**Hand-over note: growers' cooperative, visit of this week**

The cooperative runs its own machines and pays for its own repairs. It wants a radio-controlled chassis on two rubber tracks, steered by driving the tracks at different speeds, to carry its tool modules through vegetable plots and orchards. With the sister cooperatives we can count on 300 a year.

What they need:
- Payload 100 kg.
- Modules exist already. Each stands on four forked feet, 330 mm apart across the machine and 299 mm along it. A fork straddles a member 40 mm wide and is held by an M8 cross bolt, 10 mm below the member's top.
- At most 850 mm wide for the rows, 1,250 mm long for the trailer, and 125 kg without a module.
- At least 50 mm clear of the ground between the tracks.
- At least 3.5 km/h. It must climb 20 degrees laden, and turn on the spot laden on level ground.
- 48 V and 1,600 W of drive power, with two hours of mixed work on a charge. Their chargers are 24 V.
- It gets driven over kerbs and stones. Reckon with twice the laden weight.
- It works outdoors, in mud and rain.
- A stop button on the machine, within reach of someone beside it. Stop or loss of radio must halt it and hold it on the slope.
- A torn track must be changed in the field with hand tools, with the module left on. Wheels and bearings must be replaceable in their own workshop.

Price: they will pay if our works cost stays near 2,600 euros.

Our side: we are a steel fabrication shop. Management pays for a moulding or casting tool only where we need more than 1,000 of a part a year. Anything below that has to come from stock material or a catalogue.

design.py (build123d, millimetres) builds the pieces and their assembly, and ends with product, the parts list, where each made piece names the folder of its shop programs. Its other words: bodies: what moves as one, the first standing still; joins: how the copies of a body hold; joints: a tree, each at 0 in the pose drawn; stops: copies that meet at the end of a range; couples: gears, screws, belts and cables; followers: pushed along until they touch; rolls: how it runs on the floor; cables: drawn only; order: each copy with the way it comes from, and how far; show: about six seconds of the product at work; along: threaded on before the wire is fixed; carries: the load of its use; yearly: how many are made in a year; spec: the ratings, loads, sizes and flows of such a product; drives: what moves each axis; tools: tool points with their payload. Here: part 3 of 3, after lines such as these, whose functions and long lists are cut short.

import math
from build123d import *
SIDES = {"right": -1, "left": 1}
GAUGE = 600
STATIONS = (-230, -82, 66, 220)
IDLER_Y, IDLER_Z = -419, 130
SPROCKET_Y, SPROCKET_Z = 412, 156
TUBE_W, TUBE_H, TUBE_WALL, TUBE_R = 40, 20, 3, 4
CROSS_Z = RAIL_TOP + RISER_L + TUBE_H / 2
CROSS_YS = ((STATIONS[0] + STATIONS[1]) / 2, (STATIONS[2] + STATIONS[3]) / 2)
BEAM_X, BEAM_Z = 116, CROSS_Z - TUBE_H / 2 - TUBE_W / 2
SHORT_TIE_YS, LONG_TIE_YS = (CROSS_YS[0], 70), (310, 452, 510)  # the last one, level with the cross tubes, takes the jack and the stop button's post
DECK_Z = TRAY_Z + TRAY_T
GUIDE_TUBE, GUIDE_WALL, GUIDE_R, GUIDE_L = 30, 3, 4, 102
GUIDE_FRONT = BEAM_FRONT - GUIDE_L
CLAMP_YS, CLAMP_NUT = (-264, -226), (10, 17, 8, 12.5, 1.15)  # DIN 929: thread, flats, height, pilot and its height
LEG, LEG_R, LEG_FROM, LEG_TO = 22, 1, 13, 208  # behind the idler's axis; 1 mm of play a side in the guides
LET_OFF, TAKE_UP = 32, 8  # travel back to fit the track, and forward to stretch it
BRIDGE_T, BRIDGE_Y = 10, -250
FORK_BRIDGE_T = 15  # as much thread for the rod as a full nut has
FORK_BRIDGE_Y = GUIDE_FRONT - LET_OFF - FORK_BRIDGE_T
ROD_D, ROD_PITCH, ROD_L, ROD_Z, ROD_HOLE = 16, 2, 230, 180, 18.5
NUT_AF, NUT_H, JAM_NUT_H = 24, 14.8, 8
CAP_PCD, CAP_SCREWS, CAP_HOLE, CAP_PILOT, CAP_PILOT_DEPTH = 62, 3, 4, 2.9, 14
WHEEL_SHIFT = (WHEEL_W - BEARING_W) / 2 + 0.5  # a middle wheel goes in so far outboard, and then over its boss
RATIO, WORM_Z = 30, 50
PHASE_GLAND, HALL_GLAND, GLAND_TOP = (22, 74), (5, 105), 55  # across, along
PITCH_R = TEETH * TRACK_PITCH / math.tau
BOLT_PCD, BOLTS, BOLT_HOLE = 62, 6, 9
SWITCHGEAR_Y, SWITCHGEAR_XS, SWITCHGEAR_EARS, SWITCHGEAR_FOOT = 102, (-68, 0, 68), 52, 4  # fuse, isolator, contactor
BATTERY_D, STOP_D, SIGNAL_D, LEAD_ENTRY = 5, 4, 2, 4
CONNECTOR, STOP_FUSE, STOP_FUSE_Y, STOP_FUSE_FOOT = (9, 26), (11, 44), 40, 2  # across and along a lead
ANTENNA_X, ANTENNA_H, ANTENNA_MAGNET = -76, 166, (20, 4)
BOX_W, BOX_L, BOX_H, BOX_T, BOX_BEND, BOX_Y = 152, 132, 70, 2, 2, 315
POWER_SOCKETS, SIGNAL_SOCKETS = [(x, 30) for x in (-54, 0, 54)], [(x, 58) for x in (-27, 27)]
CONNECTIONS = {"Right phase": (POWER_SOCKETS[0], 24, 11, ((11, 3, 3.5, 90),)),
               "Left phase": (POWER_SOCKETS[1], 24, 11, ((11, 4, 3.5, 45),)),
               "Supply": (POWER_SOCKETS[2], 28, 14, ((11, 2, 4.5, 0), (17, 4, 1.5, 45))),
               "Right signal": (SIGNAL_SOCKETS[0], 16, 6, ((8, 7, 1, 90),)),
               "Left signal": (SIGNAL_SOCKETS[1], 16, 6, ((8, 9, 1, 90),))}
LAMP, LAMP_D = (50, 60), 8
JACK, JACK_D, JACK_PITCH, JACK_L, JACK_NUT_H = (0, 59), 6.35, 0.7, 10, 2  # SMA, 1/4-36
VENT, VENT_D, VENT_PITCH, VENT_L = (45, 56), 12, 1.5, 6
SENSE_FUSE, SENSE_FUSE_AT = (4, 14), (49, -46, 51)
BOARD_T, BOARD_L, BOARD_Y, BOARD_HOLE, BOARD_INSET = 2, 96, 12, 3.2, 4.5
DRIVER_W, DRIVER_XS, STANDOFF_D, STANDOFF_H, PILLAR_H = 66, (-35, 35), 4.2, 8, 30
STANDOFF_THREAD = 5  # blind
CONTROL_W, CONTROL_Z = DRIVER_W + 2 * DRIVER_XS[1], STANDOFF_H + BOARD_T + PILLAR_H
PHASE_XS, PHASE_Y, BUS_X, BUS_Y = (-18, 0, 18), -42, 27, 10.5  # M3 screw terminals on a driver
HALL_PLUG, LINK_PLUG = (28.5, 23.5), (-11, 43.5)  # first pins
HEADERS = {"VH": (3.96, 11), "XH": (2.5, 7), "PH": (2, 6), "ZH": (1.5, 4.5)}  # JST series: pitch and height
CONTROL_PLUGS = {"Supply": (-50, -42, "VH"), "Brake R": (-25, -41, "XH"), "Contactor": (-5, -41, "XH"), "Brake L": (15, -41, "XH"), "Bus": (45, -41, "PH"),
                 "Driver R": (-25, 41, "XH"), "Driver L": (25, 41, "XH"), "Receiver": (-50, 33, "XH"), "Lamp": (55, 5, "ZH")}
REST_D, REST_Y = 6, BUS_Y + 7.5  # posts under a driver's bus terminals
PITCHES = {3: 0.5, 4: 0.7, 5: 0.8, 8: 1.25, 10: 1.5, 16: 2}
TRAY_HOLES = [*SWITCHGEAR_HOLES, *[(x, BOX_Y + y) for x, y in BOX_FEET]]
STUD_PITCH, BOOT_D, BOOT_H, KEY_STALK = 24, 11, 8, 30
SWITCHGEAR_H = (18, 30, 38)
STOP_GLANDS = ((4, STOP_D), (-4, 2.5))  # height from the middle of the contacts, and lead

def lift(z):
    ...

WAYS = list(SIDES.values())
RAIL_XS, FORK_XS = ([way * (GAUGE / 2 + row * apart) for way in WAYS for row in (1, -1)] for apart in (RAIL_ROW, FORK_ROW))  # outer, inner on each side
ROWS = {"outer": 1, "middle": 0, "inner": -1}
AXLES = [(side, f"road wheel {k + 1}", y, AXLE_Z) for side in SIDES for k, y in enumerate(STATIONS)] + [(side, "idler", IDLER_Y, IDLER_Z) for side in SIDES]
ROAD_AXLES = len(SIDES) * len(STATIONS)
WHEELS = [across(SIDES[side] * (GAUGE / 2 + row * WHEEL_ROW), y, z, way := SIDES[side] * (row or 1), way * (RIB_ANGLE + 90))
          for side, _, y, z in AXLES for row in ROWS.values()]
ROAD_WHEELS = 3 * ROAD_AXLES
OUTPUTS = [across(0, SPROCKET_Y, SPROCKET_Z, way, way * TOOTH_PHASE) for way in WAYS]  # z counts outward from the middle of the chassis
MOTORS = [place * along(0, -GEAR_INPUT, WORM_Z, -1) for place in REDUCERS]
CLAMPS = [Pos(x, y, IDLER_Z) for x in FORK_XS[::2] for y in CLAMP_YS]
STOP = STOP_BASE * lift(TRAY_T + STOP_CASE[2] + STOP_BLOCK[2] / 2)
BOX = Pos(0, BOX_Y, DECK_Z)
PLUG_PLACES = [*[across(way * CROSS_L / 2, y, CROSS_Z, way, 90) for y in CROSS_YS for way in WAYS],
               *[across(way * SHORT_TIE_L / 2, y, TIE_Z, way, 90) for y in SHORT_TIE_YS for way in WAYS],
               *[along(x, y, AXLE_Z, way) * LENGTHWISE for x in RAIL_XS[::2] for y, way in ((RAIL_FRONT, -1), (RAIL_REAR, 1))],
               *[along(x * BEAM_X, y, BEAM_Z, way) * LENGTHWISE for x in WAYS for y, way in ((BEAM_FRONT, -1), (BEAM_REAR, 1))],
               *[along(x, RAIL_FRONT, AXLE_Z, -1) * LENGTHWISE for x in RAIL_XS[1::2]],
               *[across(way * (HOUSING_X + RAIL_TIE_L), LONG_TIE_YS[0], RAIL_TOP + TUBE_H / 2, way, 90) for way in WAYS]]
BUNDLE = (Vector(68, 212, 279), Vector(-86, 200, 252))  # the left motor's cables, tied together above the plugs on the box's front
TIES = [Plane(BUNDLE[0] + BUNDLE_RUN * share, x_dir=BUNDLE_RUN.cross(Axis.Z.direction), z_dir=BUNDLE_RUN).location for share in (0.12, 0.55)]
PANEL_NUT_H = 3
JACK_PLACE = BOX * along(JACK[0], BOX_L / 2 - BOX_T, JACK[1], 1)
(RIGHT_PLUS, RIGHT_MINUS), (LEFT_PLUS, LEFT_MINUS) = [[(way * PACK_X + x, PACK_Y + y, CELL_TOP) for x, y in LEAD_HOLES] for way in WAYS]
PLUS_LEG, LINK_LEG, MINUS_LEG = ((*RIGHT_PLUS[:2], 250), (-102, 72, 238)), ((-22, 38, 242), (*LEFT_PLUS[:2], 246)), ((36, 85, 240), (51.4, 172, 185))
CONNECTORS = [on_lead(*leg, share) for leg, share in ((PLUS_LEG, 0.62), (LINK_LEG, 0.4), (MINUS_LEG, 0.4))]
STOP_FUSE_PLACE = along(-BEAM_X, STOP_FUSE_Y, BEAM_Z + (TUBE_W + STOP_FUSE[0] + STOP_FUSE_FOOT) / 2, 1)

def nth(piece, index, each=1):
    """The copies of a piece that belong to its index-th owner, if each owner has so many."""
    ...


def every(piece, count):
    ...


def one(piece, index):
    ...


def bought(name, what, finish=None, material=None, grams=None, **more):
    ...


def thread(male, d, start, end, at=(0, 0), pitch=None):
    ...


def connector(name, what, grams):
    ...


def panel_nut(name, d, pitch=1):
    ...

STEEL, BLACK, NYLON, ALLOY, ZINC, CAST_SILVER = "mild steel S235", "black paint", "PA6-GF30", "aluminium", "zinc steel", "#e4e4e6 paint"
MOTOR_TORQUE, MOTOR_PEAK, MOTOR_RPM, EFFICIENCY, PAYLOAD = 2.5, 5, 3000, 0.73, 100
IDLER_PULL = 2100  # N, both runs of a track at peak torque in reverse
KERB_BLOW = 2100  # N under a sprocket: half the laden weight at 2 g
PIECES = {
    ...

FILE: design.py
    **bought("Lid washer", "NYLON M3"),
    **bought("Lid screw with thread lock", "ISO7045 M3x8"),
    **bought("Vent", f"membrane vent plug M{VENT_D}x{VENT_PITCH}, IP67 with its seal", "#c8c6c0 plastic", "PA6", 2, threads=[thread(True, VENT_D, 0, -VENT_L, pitch=VENT_PITCH)]),
    **panel_nut("Vent", VENT_D, VENT_PITCH),
    **bought("Sense fuse", "wire-ended fuse 125 V 1 A in a heat-shrink sleeve", "black plastic", "PVC", 1),
    **bought("Standoff", f"blind self-clinching standoff M3 x {STANDOFF_H}", ZINC, STEEL, threads=[thread(False, 3, STANDOFF_H, STANDOFF_H - STANDOFF_THREAD)]),
    **bought("Gap filler", "two-part thermal gap filler, 3 W/mK, cured in place", "grey rubber", "silicone", 4),
    **bought("Board rest", f"self-adhesive nylon spacer {REST_D} x {STANDOFF_H - BOX_T}", "white plastic", "PA6"),
    **bought("Pillar", f"hexagon spacer M3 x {PILLAR_H}, male and female", "brass", "brass C360", threads=[thread(True, 3, 0, -6), thread(False, 3, PILLAR_H, PILLAR_H - 7)]),
    **bought("Board screw with thread lock", "ISO7045 M3x6"),
    **connector("Right phase", "3 pole, 50 A", 35),
    **connector("Left phase", "4 pole, 50 A", 35),
    **connector("Supply", "2 poles of 80 A and 4 of 5 A", 50),
    **connector("Right signal", "7 pole, 4 A", 11),
    **connector("Left signal", "9 pole, 4 A", 11),
    **panel_nut("Phase socket", CONNECTIONS["Right phase"][1]),
    **panel_nut("Supply socket", CONNECTIONS["Supply"][1]),
    **panel_nut("Signal socket", CONNECTIONS["Right signal"][1]),
    **bought("Lamp", "panel indicator lamp 8 mm, 2 V 10 mA, IP67 with its seal", "#d06048 plastic", "PC", 4, threads=[thread(True, LAMP_D, 0, -8, pitch=1)]),
    **bought("Lamp nut", "panel nut M8x1", "chrome", "brass C360", 1, threads=[thread(False, LAMP_D, 0, PANEL_NUT_H, pitch=1)]),
    **bought("Cable tie", "cable tie 100 x 3", "white plastic", "PA6"),
    **bought("Radio receiver", "radio receiver 433 MHz, 5 V, PPM, with an O-ring sealed SMA jack for an outside antenna", "black plastic", "ABS", 15, threads=[thread(True, JACK_D, 0, JACK_L, pitch=JACK_PITCH)]),
    **bought("Receiver nut", "SMA panel nut 1/4-36", "brass", "brass C360", threads=[thread(False, JACK_D, 0, JACK_NUT_H, pitch=JACK_PITCH)]),
    **bought("Antenna plug", "SMA cable plug", "brass", "brass C360", threads=[thread(False, JACK_D, -4, 0, pitch=JACK_PITCH)]),
}

REDUCER_FIXED = {"Reducer housing": 1, "Reducer cover": 2, "Output bearing": 2, "Output seal": 2, "Reducer flange": 1, "Input bearing": 1, "Tail bearing": 1, "Input seal": 1, "End plug": 1}
MOTOR_FIXED = ("Motor housing", "Stator", "Winding", "Motor front bearing", "Motor rear bearing", "End shield", "Hall encoder", "Brake", "Motor cover")
BATTERY_PARTS = ("Battery sleeve", "Battery case", "Battery cells", "Battery protection")
STOP_PARTS = ["Stop button case-1", "Stop button contacts-1", "Stop button barrel-1", "Stop button head-1"]
ABOVE, BELOW, FRONT, REAR = [0, 0, 1], [0, 0, -1], [0, -1, 0], [0, 1, 0]


def put(copies, way=None, travel=40):
    copies = [copies] if isinstance(copies, str) else copies
    return {"put": copies, "from": list(way), "travel": travel} if way else {"put": copies}


def group(name, *steps):
    return {"group": name, "steps": list(steps)}


def wheel_copy(index):
    return one("Road wheel", index) if index < ROAD_WHEELS else one("Idler", index - ROAD_WHEELS)


def wheel_body(index):
    side, name, *_ = AXLES[index // 3]
    return f"{side} {name} {list(ROWS)[index % 3]}"


def wheel_group(index):
    """A wheel is moulded round its liner, and its bearing pressed in on the bench; a middle wheel has no cap, and takes a circlip."""
    rings = [one("Wheel bearing outer ring", index), one("Wheel bearing inner ring", index)]
    way = round(WHEELS[index].z_axis.direction.X)
    steps = [put(one("Wheel liner", index)), put(wheel_copy(index), [way, 0, 0], 30), put(rings, [way, 0, 0], 30)]
    if index % 3 == 1:
        steps.append(put(one("Circlip", index // 3), [way, 0, 0], 15))
    return group(wheel_body(index), *steps)

def axle_steps(index):
    """Middle wheel and axle, then the inner wheel, whose screw clamps the axle to its boss, and the outer one."""
    out = SIDES[AXLES[index][0]]
    steps = [{"put": ["@" + wheel_body(3 * index + 1)], "path": [[out * WHEEL_SHIFT, 0, 0], [0, 0, -200]]}, put(one("Axle", index), [out, 0, 0], 150)]
    for end, wheel, way in ((2 * index + 1, 3 * index + 2, [-out, 0, 0]), (2 * index, 3 * index, [out, 0, 0])):
        steps += [put("@" + wheel_body(wheel), way, 30), put(one("Axle end plate", end), way, 15), put(one("Axle screw with thread lock", end), way, 30),
                  put(one("Hub cap", end), way, 20), put(nth("Cap screw", end, CAP_SCREWS), way, 20)]
    return steps


bodies, joins, joints, couples, stops, followers, drives = {"frame": []}, [], [], [], [], [], []

# MIG-welded frame. A mandrel holds each boss and bush in line for welding, and they are sized in line afterwards
order = [put(every("Beam", 2)), put(every("Short tie", 2), BELOW), put("Long tie-1", BELOW), put(every("Drive stub", 2), ABOVE),
         put("Drive plate-1", [-1, 0, 0]), put("Drive plate-2", [1, 0, 0]), put(["Long tie-2", "Long tie-3"], REAR), put(["Pack tray-1", "Equipment tray-1"], ABOVE, 60),
         put(every("Cross tube", 2), ABOVE), put(every("Riser", 8), BELOW)]
for k, (side, way) in enumerate(SIDES.items()):
    for rail, piece in ((one("Inner rail", k), "Axle boss"), (one("Rail", k), "Axle bush")):
        order += [group(rail.lower(), put(rail), put(nth(piece, k, len(STATIONS)), [way, 0, 0], 50)), put("@" + rail.lower(), BELOW)]
        joins += [[copy, rail, "weld"] for copy in nth(piece, k, len(STATIONS))]
    joins += [[one("Rail tie", k), other, "weld"] for other in (one("Inner rail", k), one("Drive plate", k))]
order += [put(every("Rail tie", 2), ABOVE), put(every("Outer guide tube", 2) + every("Inner guide tube", 2), ABOVE), put(every("Tension bridge", 2), ABOVE),
          put(every("Weld nut", 4), ABOVE), put(every("Tray nut", len(TRAY_HOLES)), BELOW),
          put("Stop post-1", ABOVE), put("Stop plate-1", ABOVE), put(every("Stop nut", 2), BELOW)]
joins += [[nut, "Equipment tray-1", "weld"] for nut in every("Tray nut", len(TRAY_HOLES))]
joins += [["Stop post-1", other, "weld"] for other in ("Long tie-3", "Stop plate-1")] + [[nut, "Stop plate-1", "weld"] for nut in every("Stop nut", 2)]
joins += [["Pack tray-1", tie, "weld"] for tie in every("Short tie", 2)] + [["Equipment tray-1", tie, "weld"] for tie in ("Short tie-2", "Long tie-1")]
for k in range(len(RAIL_XS)):
    rail, guide = (one(piece, k // 2) for piece in (("Inner rail", "Inner guide tube") if k % 2 else ("Rail", "Outer guide tube")))
    eye = one("Axle boss" if k % 2 else "Axle bush", ROAD_AXLES + k // 2)
    joins += [[riser, other, "weld"] for riser, cross in zip(nth("Riser", k, 2), every("Cross tube", 2)) for other in (rail, cross)]
    joins += [[guide, other, "weld"] for other in (rail, one("Tension bridge", k // 2))] + [[one("Fork leg", k), other, "weld"] for other in (one("Fork bridge", k // 2), eye)]
    joins += [[one("Weld nut", k), one("Outer guide tube", k // 2), "weld"]]
PLUGGED = [tube for piece, ends in (("Cross tube", 2), ("Short tie", 2), ("Rail", 2), ("Beam", 2), ("Inner rail", 1), ("Rail tie", 1)) for tube in every(piece, 2) for _ in range(ends)]
for k, (tube, place) in enumerate(zip(PLUGGED, PLUG_PLACES)):
    joins.append([one("Tube plug", k), tube, "press"])
    order.append(put(one("Tube plug", k), [round(v) for v in place.z_axis.direction], 15))

# Wheels. Each axle is clamped to its welded boss by the inner end screw, about 15 kN
for k, place in enumerate(WHEELS):
    side, name, *_ = AXLES[k // 3]
    end = k // 3 * 2 + k % 3 // 2
    retainer = [one("Circlip", k // 3)] if k % 3 == 1 else [one("Hub cap", end), *nth("Cap screw", end, CAP_SCREWS)]
    bodies[wheel_body(k)] = [wheel_copy(k), one("Wheel liner", k), one("Wheel bearing outer ring", k), *retainer]
    joins += [[wheel_copy(k), one("Wheel liner", k), "overmould"], [one("Wheel bearing outer ring", k), one("Wheel liner", k), "press"]]
    joints.append({"name": wheel_body(k), "type": "hinge", "on": f"{side} fork" if name == "idler" else "frame", "moves": wheel_body(k), "at": list(place.position), "axis": [1, 0, 0]})
    couples.append({"follows": wheel_body(k), "drive": f"{side} sprocket", "between": [wheel_copy(k), one("Sprocket", SIDES[side] > 0)], "belt": one("Track", SIDES[side] > 0)})
    order.append(wheel_group(k))
for k in range(ROAD_AXLES):
    order += axle_steps(k)

for k, (side, way) in enumerate(SIDES.items()):
    out, inward, axle_index = [way, 0, 0], [-way, 0, 0], ROAD_AXLES + k
    joins += [[one("Beam", k), other, "weld"] for other in (*every("Cross tube", 2), *every("Short tie", 2), "Long tie-1", one("Drive stub", k))]
    joins += [[one("Drive plate", k), other, "weld"] for other in (*every("Long tie", 3), one("Drive stub", k))]

    # Tensioner: the front nut pushes the fork out against the track; the rear nut locks it, and two bolts, at 10 N m, take up its play.
    # The taut track, not a stop, ends its way forward, and with track and lock nut off the fork pulls right out
    rod_at = [way * GAUGE / 2, BRIDGE_Y, ROD_Z]
    bodies[f"{side} fork"] = [*nth("Fork leg", k, 2), one("Fork bridge", k), one("Tension rod", k), one("Jam nut", k), one("Axle", axle_index), one("Axle boss", axle_index), one("Axle bush", axle_index),
                              *nth("Wheel bearing inner ring", axle_index, 3), *nth("Axle end plate", axle_index, 2), *nth("Axle screw with thread lock", axle_index, 2)]
    bodies[f"{side} tension nut"], bodies[f"{side} lock nut"] = [one("Tension nut", k)], [one("Lock nut", k)]
    clamps = {f"{side} {which} clamp": bolt for which, bolt in zip(("front", "rear"), nth("Clamp bolt with thread lock", k, 2))}
    for (name, bolt), place in zip(clamps.items(), CLAMPS[2 * k:]):
        bodies[name] = [bolt]
        joints.append({"name": name, "type": "screw", "on": "frame", "moves": name, "at": list(place.position), "axis": ABOVE, "pitch": PITCHES[CLAMP_NUT[0]],
                       "range": [0, 360 * (CLAMP_NUT[2] + (GUIDE_TUBE - LEG) / 2) / PITCHES[CLAMP_NUT[0]]], "comes_out": True, "holds_by": [bolt, one("Fork leg", 2 * k)]})
        stops.append({"joint": name, "at": 0, "between": [bolt, one("Fork leg", 2 * k)]})
    slack, taut, off_the_rod = (360 * mm / ROD_PITCH for mm in (FORK_BRIDGE_Y + FORK_BRIDGE_T + JAM_NUT_H + NUT_H - BRIDGE_Y, TAKE_UP, FORK_BRIDGE_Y + ROD_L - BRIDGE_Y - BRIDGE_T))
    joints[:0] = [
        {"name": f"{side} tension", "type": "slide", "on": "frame", "moves": f"{side} fork", "at": [way * GAUGE / 2, GUIDE_FRONT, IDLER_Z], "axis": FRONT, "range": [-LET_OFF, TAKE_UP]},
        {"name": f"{side} tension nut", "type": "screw", "on": f"{side} fork", "moves": f"{side} tension nut", "at": rod_at, "axis": REAR, "pitch": ROD_PITCH, "range": [slack, taut],
         "after": {f"{side} lock nut": taut, **dict.fromkeys(clamps, 360)}, "holds_by": [one("Tension nut", k), one("Tension bridge", k)]},
        {"name": f"{side} lock nut", "type": "screw", "on": f"{side} fork", "moves": f"{side} lock nut", "at": rod_at, "axis": REAR, "pitch": ROD_PITCH, "range": [0, off_the_rod], "comes_out": True,
         "holds_by": [one("Lock nut", k), one("Tension bridge", k)]}]
    followers.append({"joint": f"{side} tension", "between": [one("Tension nut", k), one("Tension bridge", k)], "toward": -1})
    stops += [{"joint": f"{side} tension", "at": -LET_OFF, "between": [one("Fork bridge", k), one("Outer guide tube", k)]},
              {"joint": f"{side} tension nut", "at": slack, "between": [one("Tension nut", k), one("Jam nut", k)]},
              {"joint": f"{side} lock nut", "at": 0, "between": [one("Lock nut", k), one("Tension bridge", k)]}]
    order += [group(f"{side} fork", put(nth("Fork leg", k, 2)), put(one("Fork bridge", k), ABOVE), put([one("Axle boss", axle_index), one("Axle bush", axle_index)], FRONT),
                    put(one("Tension rod", k), REAR, 20), put(one("Jam nut", k), REAR, ROD_L),
                    put(one("Tension nut", k), REAR, ROD_L), *axle_steps(axle_index)),
              put(f"@{side} fork", FRONT, 250), put(one("Lock nut", k), REAR, 170), put(list(clamps.values()), ABOVE, 20)]

    # Drive: rotor, worm, wheel, hollow shaft, key, shaft, key, hub, bolts, sprocket, track; 480 N at 4.3 km/h a side.
    # The ratings hold for a running worm; from rest, at an efficiency of 0.47, a sprocket breaks away with 70 N m.
    # With its housing screws out, a gear motor swings up about the shaft, and the motor slides off over the cross tube.
    fasteners = [nth(f"Sprocket {what}", k, BOLTS) for what in ("stud with thread lock", "washer", "nut")]
    plates, screws = nth("Shaft end plate", k, 2), nth("Shaft screw with thread lock", k, 2)
    bodies[f"{side} sprocket"] = [*[one(piece, k) for piece in ("Sprocket", "Sprocket hub", "Drive shaft", "Reducer key", "Hub key", "Shaft bearing inner ring", "Worm wheel", "Hollow shaft")],
                                  *sum(fasteners, []), *plates, *screws]
    bodies[f"{side} rotor"] = [one("Rotor", k), one("Worm", k)]
    joints[:0] = [{"name": f"{side} sprocket", "type": "hinge", "on": "frame", "moves": f"{side} sprocket", "at": [way * GAUGE / 2, SPROCKET_Y, SPROCKET_Z], "axis": [1, 0, 0]},
                  {"name": f"{side} rotor", "type": "hinge", "on": "frame", "moves": f"{side} rotor", "at": list(MOTORS[k].position), "axis": REAR}]
    couples.append({"follows": f"{side} rotor", "drive": f"{side} sprocket", "ratio": RATIO, "between": [one("Worm", k), one("Worm wheel", k)], "unit": True})
    drives.append({"joint": f"{side} sprocket", "by": [one("Stator", k), one("Rotor", k)], "rated": round(MOTOR_TORQUE * RATIO * EFFICIENCY), "peak": round(MOTOR_PEAK * RATIO * EFFICIENCY),
                   "speed": 6 * MOTOR_RPM / RATIO, "brake": True})
    joins.append([one("Shaft bearing inner ring", k), one("Drive shaft", k), "press"])
    key_way = [round(v, 4) for v in OUTPUTS[k].x_axis.direction]
    reducer = [copy for piece, each in REDUCER_FIXED.items() for copy in nth(piece, k, each)] + [one(piece, k) for piece in ("Worm", "Worm wheel", "Hollow shaft")]
    order += [group(f"{side} gear motor", put(reducer), put([one(piece, k) for piece in (*MOTOR_FIXED, "Rotor")], FRONT, 60),
                    put(nth("Motor screw with thread lock", k, 4), FRONT, 180)),
              group(f"{side} shaft", put(one("Drive shaft", k)), put([one("Shaft bearing outer ring", k), one("Shaft bearing inner ring", k)], out, 90),
                    put([one("Reducer key", k), one("Hub key", k)], key_way, 15)),
              group(f"{side} hub", put(one("Sprocket hub", k)), put(fasteners[0], out, 20)),
              {"put": [f"@{side} gear motor"], "path": [[-way * 8, 0, 0], [0, 0, 200]]},
              put(one("Bearing housing", k), out, 20), put(nth("Housing screw with thread lock", k, 4), out, 35), put(f"@{side} shaft", out, 200),
              put(plates[0], inward, 10), put(screws[0], inward, 30), put(f"@{side} hub", out, 70), put(plates[1], out, 20), put(screws[1], out, 30),
              put(one("Sprocket", k), out, 30), put(fasteners[1], out, 20), put(fasteners[2], out, 20)]
    # A track is endless: it goes on with the idler let off and the sprocket off its studs; the sprocket is laid in its loop, and its nuts go on from outside
    order.append({"put": [one("Track", k)], "in_place": "wound"})

    # Packs stand in the well between beams, cross tube and the tray's lip. A strip's two halves part when its pack is tilted out; they are one piece here
    joins += [[strip, other, "glue"] for strip in nth("Pack strip", k, 4) for other in ("Pack tray-1", one("Battery sleeve", k))]
    joins += [[one(part, k), one("Battery case", k), "glue"] for part in ("Battery cells", "Battery protection")]
    # A heat block is bonded to the box's bare floor with thermal epoxy; the filler cures between it and the board, and presses on neither
    joins += [[one("Heat block", k), other, "glue"] for other in ("Box base-1", one("Gap filler", k))] + [[rest, "Box base-1", "glue"] for rest in nth("Board rest", k, 2)]

# Control box, switchgear and packs. The stop button's head and the isolator's key have no joint
# Connectors, plugs and inline fuses come on their leads, but go in here on their own
# The box is TIG-welded tight; gasket, blind standoffs and sealed sockets keep splashes and mud out, and its lid and feet are screwed from above
joins += [[side, "Box base-1", "weld"] for side in every("Box side", 2)] + [[copy, "Box base-1", "press"] for copy in every("Standoff", 8)] + [["Lid gasket-1", "Box lid-1", "glue"]]
joins += [["Stop fuse-1", "Beam-1", "glue"], ["Antenna magnet-1", "Antenna-1", "glue"], ["Antenna magnet-1", "Long tie-2", "magnet"]]
SOCKET_NUTS = [*every("Phase socket nut", 2), "Supply socket nut-1", *every("Signal socket nut", 2), "Lamp nut-1"]
order += [group("lid", put("Box lid-1"), put("Lid gasket-1", BELOW, 10)),
          group("control box", put("Box base-1"), put(every("Box side", 2), ABOVE, 80), put(every("Standoff", 8), BELOW, 15),
                put([f"{name} socket-1" for name in CONNECTIONS] + ["Lamp-1"], FRONT, 20), put(SOCKET_NUTS, REAR, 15),
                put(every("Heat block", 2) + every("Board rest", 4), ABOVE, 80), {"put": every("Gap filler", 2), "in_place": "poured"},
                put(every("Driver board", 2), ABOVE, 80), put(every("Pillar", 4) + every("Board screw with thread lock", 4), ABOVE, 80),
                put("Control board-1", ABOVE, 50), put(nth("Pillar", 1, 4), ABOVE, 40), put("Vent-1", REAR, 15), put("Vent nut-1", FRONT, 10),
                put("Radio receiver-1", FRONT, 15), put("Receiver nut-1", REAR, 15), put("Sense fuse-1", ABOVE), put("@lid", ABOVE, 20),
                put(every("Lid washer", 4), ABOVE, 10), put(every("Lid screw with thread lock", 4), ABOVE, 15)),
          put("@control box", ABOVE, 200), put(every("Foot screw with thread lock", 4), ABOVE, 15), put(["Fuse-1", "Isolator-1", "Contactor-1"], ABOVE, 100), put(every("Switchgear screw with thread lock", 6), ABOVE, 60),
          put([f"{name} plug-1" for name in CONNECTIONS], FRONT, 14), group("antenna", put("Antenna-1"), put("Antenna magnet-1", BELOW, 10)), put("@antenna", ABOVE),
          put("Antenna plug-1", REAR, 10), put(every("Pack strip", 8), ABOVE, 80),
          *[put([one(part, k) for part in BATTERY_PARTS], ABOVE, 100) for k in range(2)], put(STOP_PARTS + ["Stop fuse-1"] + every("Lead connector", len(CONNECTORS)), ABOVE), put(every("Stop screw with thread lock", 2), ABOVE, 15), {"put": every("Cable tie", len(TIES)), "in_place": "tied"}]


def cable(d, finish, *points, place=Pos()):
    """A lead from point to point, with its corners rounded."""
    points = [(place * Pos(*point)).position for point in points]
    legs = [(b - a).normalized() for a, b in zip(points, points[1:])]
    through = [(points[0], legs[0])]
    for corner, before, after in zip(points[1:], legs, legs[1:]):
        turn, radius = math.radians(before.get_angle(after)), CABLE_BEND * d
        if turn < 0.01:
            through.append((corner, before))
            continue
        start, inward = corner - before * radius * math.tan(turn / 2), (after - before * before.dot(after)).normalized()
        steps = math.ceil(turn / math.radians(46))
        for angle in (turn * k / steps for k in range(steps + 1)):
            through.append((start + (before * math.sin(angle) + inward * (1 - math.cos(angle))) * radius, before * math.cos(angle) + inward * math.sin(angle)))
    through.append((points[-1], legs[-1]))
    return {"d": d, "finish": finish, "through": [["frame", [round(v, 2) for v in at], [round(v, 4) for v in way]] for at, way in through]}


def raised(point, z):
    return (*point[:2], z)


def into_plug(socket, y, dx=0, dz=0):
    """The last two points of a lead that turns into a plug of the control box at y."""
    return (socket[0] + dx, y, DECK_Z + socket[1] + dz), (socket[0] + dx, BOX_Y - BOX_L / 2 - 18, DECK_Z + socket[1] + dz)


def onto(point, z):
    """The last two points of a lead that comes down from z onto a terminal."""
    return raised(point, z), point


def entries(place, size):
    """Where the leads end in a connector or fuse holder."""
    return [(place * lift(way * (size[1] / 2 - LEAD_ENTRY))).position for way in WAYS]


CABLE_BEND = 3.6  # diameters
RED, DARK, GREY = "#d8382c rubber", "black rubber", "grey rubber"
PHASE_D, HALL_D, CONTROL_D, WIRE_D, RIBBON_D = 8, 5, 2.5, 3, 1.2
FUSE, ISOLATOR, CONTACTOR = [[(x + way * STUD_PITCH / 2, SWITCHGEAR_Y - 8, DECK_Z + high + BOOT_H) for way in WAYS] for x, high in zip(SWITCHGEAR_XS, SWITCHGEAR_H)]
(RIGHT_HALL, RIGHT_PHASE), (LEFT_HALL, LEFT_PHASE) = [[tuple((place * Pos(x, y, z)).position) for (x, z), y in ((HALL_GLAND, 27), (PHASE_GLAND, 34))] for place in MOTORS]
PLUS, LINK, MINUS, FUSED = *[entries(place, CONNECTOR) for place in CONNECTORS], entries(STOP_FUSE_PLACE, STOP_FUSE)
STOP_IN, STOP_OUT = [[tuple((STOP * Pos(x, 0, gland[0])).position) for x in (12, bend)] for gland, bend in zip(STOP_GLANDS, (72, 58))]

# Rails, and the cables that carry them
#   48 V from the two 24 V 20 Ah packs in series, 39 A at rated load: 50 A fuse, isolator, contactor, 80 A supply plug, both drivers; 6 mm2 leads.
#     Each driver holds its mean draw to 25 A, so peak torque is there up to about half speed. Three connectors part the packs, which are charged one by one and lift out.
#     Braking current goes back to the packs. If they refuse it, the drivers shut their gates at 63 V, and the control board lets the brakes fall in.
#   48 V auxiliary, 0.6 A, from the isolator through a 3 A fuse, the stop button's NC contact and a small pole of the supply plug to the control board, fused there at 1.5 A.
#     It feeds the contactor's coil and both brakes, so the stop button opens the contactor and lets the springs apply the brakes.
#     It also precharges the drivers, through a transistor, a 0.2 A fuse and 100 ohms; that lead has a 1 A fuse of its own at the supply socket.
#   12 V, 0.1 A, for the gates, from the step-down converter on each board; 5 V, 0.05 A, for controller, Hall encoder and receiver, from its regulator.
# Each motor, 19 A rated and 38 A peak: its driver board, by a 3 x 2.5 mm2 cable and its own 50 A phase plug.
# Each Hall encoder: its driver's Hall input. Each brake, 0.2 A: a switch on the control board. They share a seven-core cable and that side's signal plug.
# Contactor coil, 0.06 A: a switch on the control board, by a twin lead through the supply plug. Receiver and lamp: plugs on the control board.
# Twin and many-cored leads are drawn as one, and ring terminals and the boards' plugs are left out
cables = [
    cable(BATTERY_D, RED, RIGHT_PLUS, PLUS_LEG[0], PLUS[0]),
    cable(BATTERY_D, RED, PLUS[1], PLUS_LEG[1], (-142, 82, 205), (-125, 94, 165), *onto(FUSE[0], 165)),
    cable(BATTERY_D, RED, RIGHT_MINUS, raised(RIGHT_MINUS, 246), LINK_LEG[0], LINK[0]),
    cable(BATTERY_D, RED, LINK[1], LINK_LEG[1], LEFT_PLUS),
    cable(BATTERY_D, DARK, LEFT_MINUS, raised(LEFT_MINUS, 247), MINUS_LEG[0], MINUS[0]),
    cable(BATTERY_D, DARK, MINUS[1], MINUS_LEG[1], *into_plug(POWER_SOCKETS[2], 172, -2.6, -2)),
    cable(BATTERY_D, RED, FUSE[1], raised(FUSE[1], 156), *onto(ISOLATOR[0], 156)),
    cable(BATTERY_D, RED, ISOLATOR[1], raised(ISOLATOR[1], 164), *onto(CONTACTOR[0], 164)),
    cable(BATTERY_D, RED, CONTACTOR[1], raised(CONTACTOR[1], 178), (56.6, 172, 178), *into_plug(POWER_SOCKETS[2], 172, 2.6, -2)),
    cable(STOP_D, RED, STOP_IN[0], STOP_IN[1], (72, 470, 190), (72, 190, 190), (76, 70, 238), (66, -8, 238), (-42, 4, 238),
          (-84, -10, 238), (-116, -58, 234), (-BEAM_X, -50, FUSED[0].Z), FUSED[0]),
    cable(STOP_D, RED, FUSED[1], (-BEAM_X, 77, FUSED[1].Z), (-108, 77, 190), (12, 77, 190), raised(ISOLATOR[1], 160), ISOLATOR[1]),
    cable(CONTROL_D, DARK, STOP_OUT[0], STOP_OUT[1], (58, 470, 184), (44, 180, 190), *into_plug(POWER_SOCKETS[2], 181, -1.4, 3.5)),
    cable(CONTROL_D, DARK, *onto((SWITCHGEAR_XS[2], SWITCHGEAR_Y + 8, DECK_Z + SWITCHGEAR_H[2]), 166)[::-1], (63, 181, 166), *into_plug(POWER_SOCKETS[2], 181, 1.4, 3.5)),
    cable(PHASE_D, DARK, RIGHT_PHASE, raised(RIGHT_PHASE, 292), (-80, 232, 280), (-64, 206, 240), (-66, 167, 208), *into_plug(POWER_SOCKETS[0], 167)),
    cable(PHASE_D, DARK, LEFT_PHASE, raised(LEFT_PHASE, 295), BUNDLE[0], *[tie.position for tie in TIES], BUNDLE[1], (0, 167, 188), *into_plug(POWER_SOCKETS[1], 167)),
    cable(HALL_D, DARK, RIGHT_HALL, raised(RIGHT_HALL, 292), (-88, 208, 274), (-76, 222, 226), (-34, 186, 194), *into_plug(SIGNAL_SOCKETS[0], 186)),
    cable(HALL_D, DARK, LEFT_HALL, raised(LEFT_HALL, 292), (108, 215, 279), (-58, 202, 250), (27, 186, 196), *into_plug(SIGNAL_SOCKETS[1], 186)),
    cable(WIRE_D, DARK, (JACK_PLACE * lift(JACK_L + 11)).position, (JACK[0], 416, DECK_Z + JACK[1]), (ANTENNA_X, 420, 100), (ANTENNA_X, LONG_TIE_YS[1] - 12, 100)),
]

# Inside the control box: sockets to boards
BACKS, UNDER, OVER = 12 - BOX_L / 2, CONTROL_Z - 5.4, CONTROL_Z + 20
TERMINAL_TOP, DRIVER_PLUG_TOP = STANDOFF_H + BOARD_T + 10, STANDOFF_H + BOARD_T + HEADERS["XH"][1]


def behind(socket, y, dx=0, dz=0):
    """The first two points of a wire that leaves a socket's solder cup."""
    return (socket[0] + dx, BACKS, socket[1] + dz), (socket[0] + dx, y, socket[1] + dz)


def control_plug(name, pin=0.5):
    x, y, series = CONTROL_PLUGS[name]
    pitch, height = HEADERS[series]
    return x + pitch * pin, BOARD_Y + y, CONTROL_Z + BOARD_T + height


def inside(d, finish, *points):
    return cable(d, finish, *points, place=BOX)


for k, (middle, side) in enumerate(zip(DRIVER_XS, "RL")):
    for x, dx, dz, colour in zip(PHASE_XS, ((-1, 3, 7), (-5, -1, 3))[k], (7, 2, 3), ("yellow", "green", "blue")):
        cables.append(inside(WIRE_D, f"{colour} rubber", *behind(POWER_SOCKETS[k], -42, dx, dz), *onto((middle + x, BOARD_Y + PHASE_Y, TERMINAL_TOP), POWER_SOCKETS[k][1] + dz)))
    for way, colour in ((-1, RED), (1, DARK)):
        cables.append(inside(WIRE_D, colour, *behind(POWER_SOCKETS[2], 8 * k - 18 + 4 * way, 6.4 * k + 1.6 * way - 4.8, 3), *onto((middle + way * BUS_X, BOARD_Y + BUS_Y, TERMINAL_TOP), UNDER - 0.6)))
    hall, link = (middle + HALL_PLUG[0], BOARD_Y + HALL_PLUG[1] + 5, DRIVER_PLUG_TOP), (middle + LINK_PLUG[0] + 4, BOARD_Y + LINK_PLUG[1], DRIVER_PLUG_TOP)
    top, gap = control_plug(f"Driver {side}"), BOARD_Y + BOARD_L / 2 + 2
    cables += [inside(SIGNAL_D, GREY, *behind(SIGNAL_SOCKETS[k], -46, dz=-2), *[(SIGNAL_SOCKETS[k][0], y, TERMINAL_TOP + 4) for y in (-46, -20)], (SIGNAL_SOCKETS[k][0], 0, UNDER - 2), *onto(hall, UNDER - 2)),
               inside(SIGNAL_D, RED, *behind(SIGNAL_SOCKETS[k], -46, dz=OVER - SIGNAL_SOCKETS[k][1]), *onto(control_plug(f"Brake {side}"), OVER)),
               inside(RIBBON_D, GREY, top, raised(top, OVER - 4), (top[0], gap, OVER - 4), (top[0], gap, UNDER), *onto(link, DRIVER_PLUG_TOP + 6))]
SENSED = entries(Pos(*SENSE_FUSE_AT), SENSE_FUSE)
cables += [*[inside(SIGNAL_D, colour, *behind(POWER_SOCKETS[2], -46, dx, 8), (POWER_SOCKETS[2][0] + dx, -46, z), *onto(control_plug(name), z))
             for name, colour, dx, z in (("Supply", RED, 4, OVER + 9.5), ("Contactor", DARK, 1, OVER + 7))],
           inside(SIGNAL_D, RED, *behind(POWER_SOCKETS[2], SENSE_FUSE_AT[1], SENSE_FUSE_AT[0] - POWER_SOCKETS[2][0], 6), SENSED[0]),
           inside(SIGNAL_D, RED, SENSED[1], raised(SENSE_FUSE_AT, OVER + 5.5), *onto(control_plug("Bus"), OVER + 5.5)),
           inside(SIGNAL_D, DARK, *behind(LAMP, -10), *onto(control_plug("Lamp"), LAMP[1])),
           *[inside(SIGNAL_D, colour, (JACK[0] - 10, BOX_L / 2 - 8, z), (JACK[0] - 25, BOX_L / 2 - 8, z), *onto(control_plug("Receiver", pin), z))
             for pin, (colour, z) in enumerate(((RED, JACK[1] + 4), (DARK, JACK[1] + 1), (GREY, JACK[1] - 2)))]]

product = {
    "name": "Radio-controlled rubber-tracked robot chassis",
    "yearly": 300,
    "pieces": PIECES,
    "bodies": bodies,
    "joins": joins,
    "joints": joints,
    "stops": stops,
    "couples": couples,
    "followers": followers,
    "drives": drives,
    "rolls": {"along": FRONT, "wheels": []},  # it runs on its tracks, and no wheel meets the floor
    "tools": [{"on": "Cross tube-2", "at": [0, CROSS_YS[1], CROSS_Z + TUBE_H / 2], "payload_kg": PAYLOAD}],  # a module stands on both cross tubes
    "carries": [{"on": every("Cross tube", 2), "newtons": 9.81 * PAYLOAD}],
    "cables": cables,
    "order": order,
    "show": [{"move": {"roll": mm, **{f"{side} sprocket": math.degrees(mm / PITCH_R) for side in SIDES}}, "seconds": 3} for mm in (1080, 0)],
    "spec": {"grams": 110000, "volts": 48, "watts": 1600, "run_hours": 2, "use": "vehicle, outdoor",
             "loads": [*[{"joint": drive["joint"], "newton_metres": drive["peak"]} for drive in drives],
                       *[{"on": one("Axle", ROAD_AXLES + k), "newtons": IDLER_PULL, "way": REAR} for k in range(len(SIDES))],
                       *[{"on": hub, "newtons": KERB_BLOW, "way": ABOVE} for hub in every("Sprocket hub", len(SIDES))]]},
}
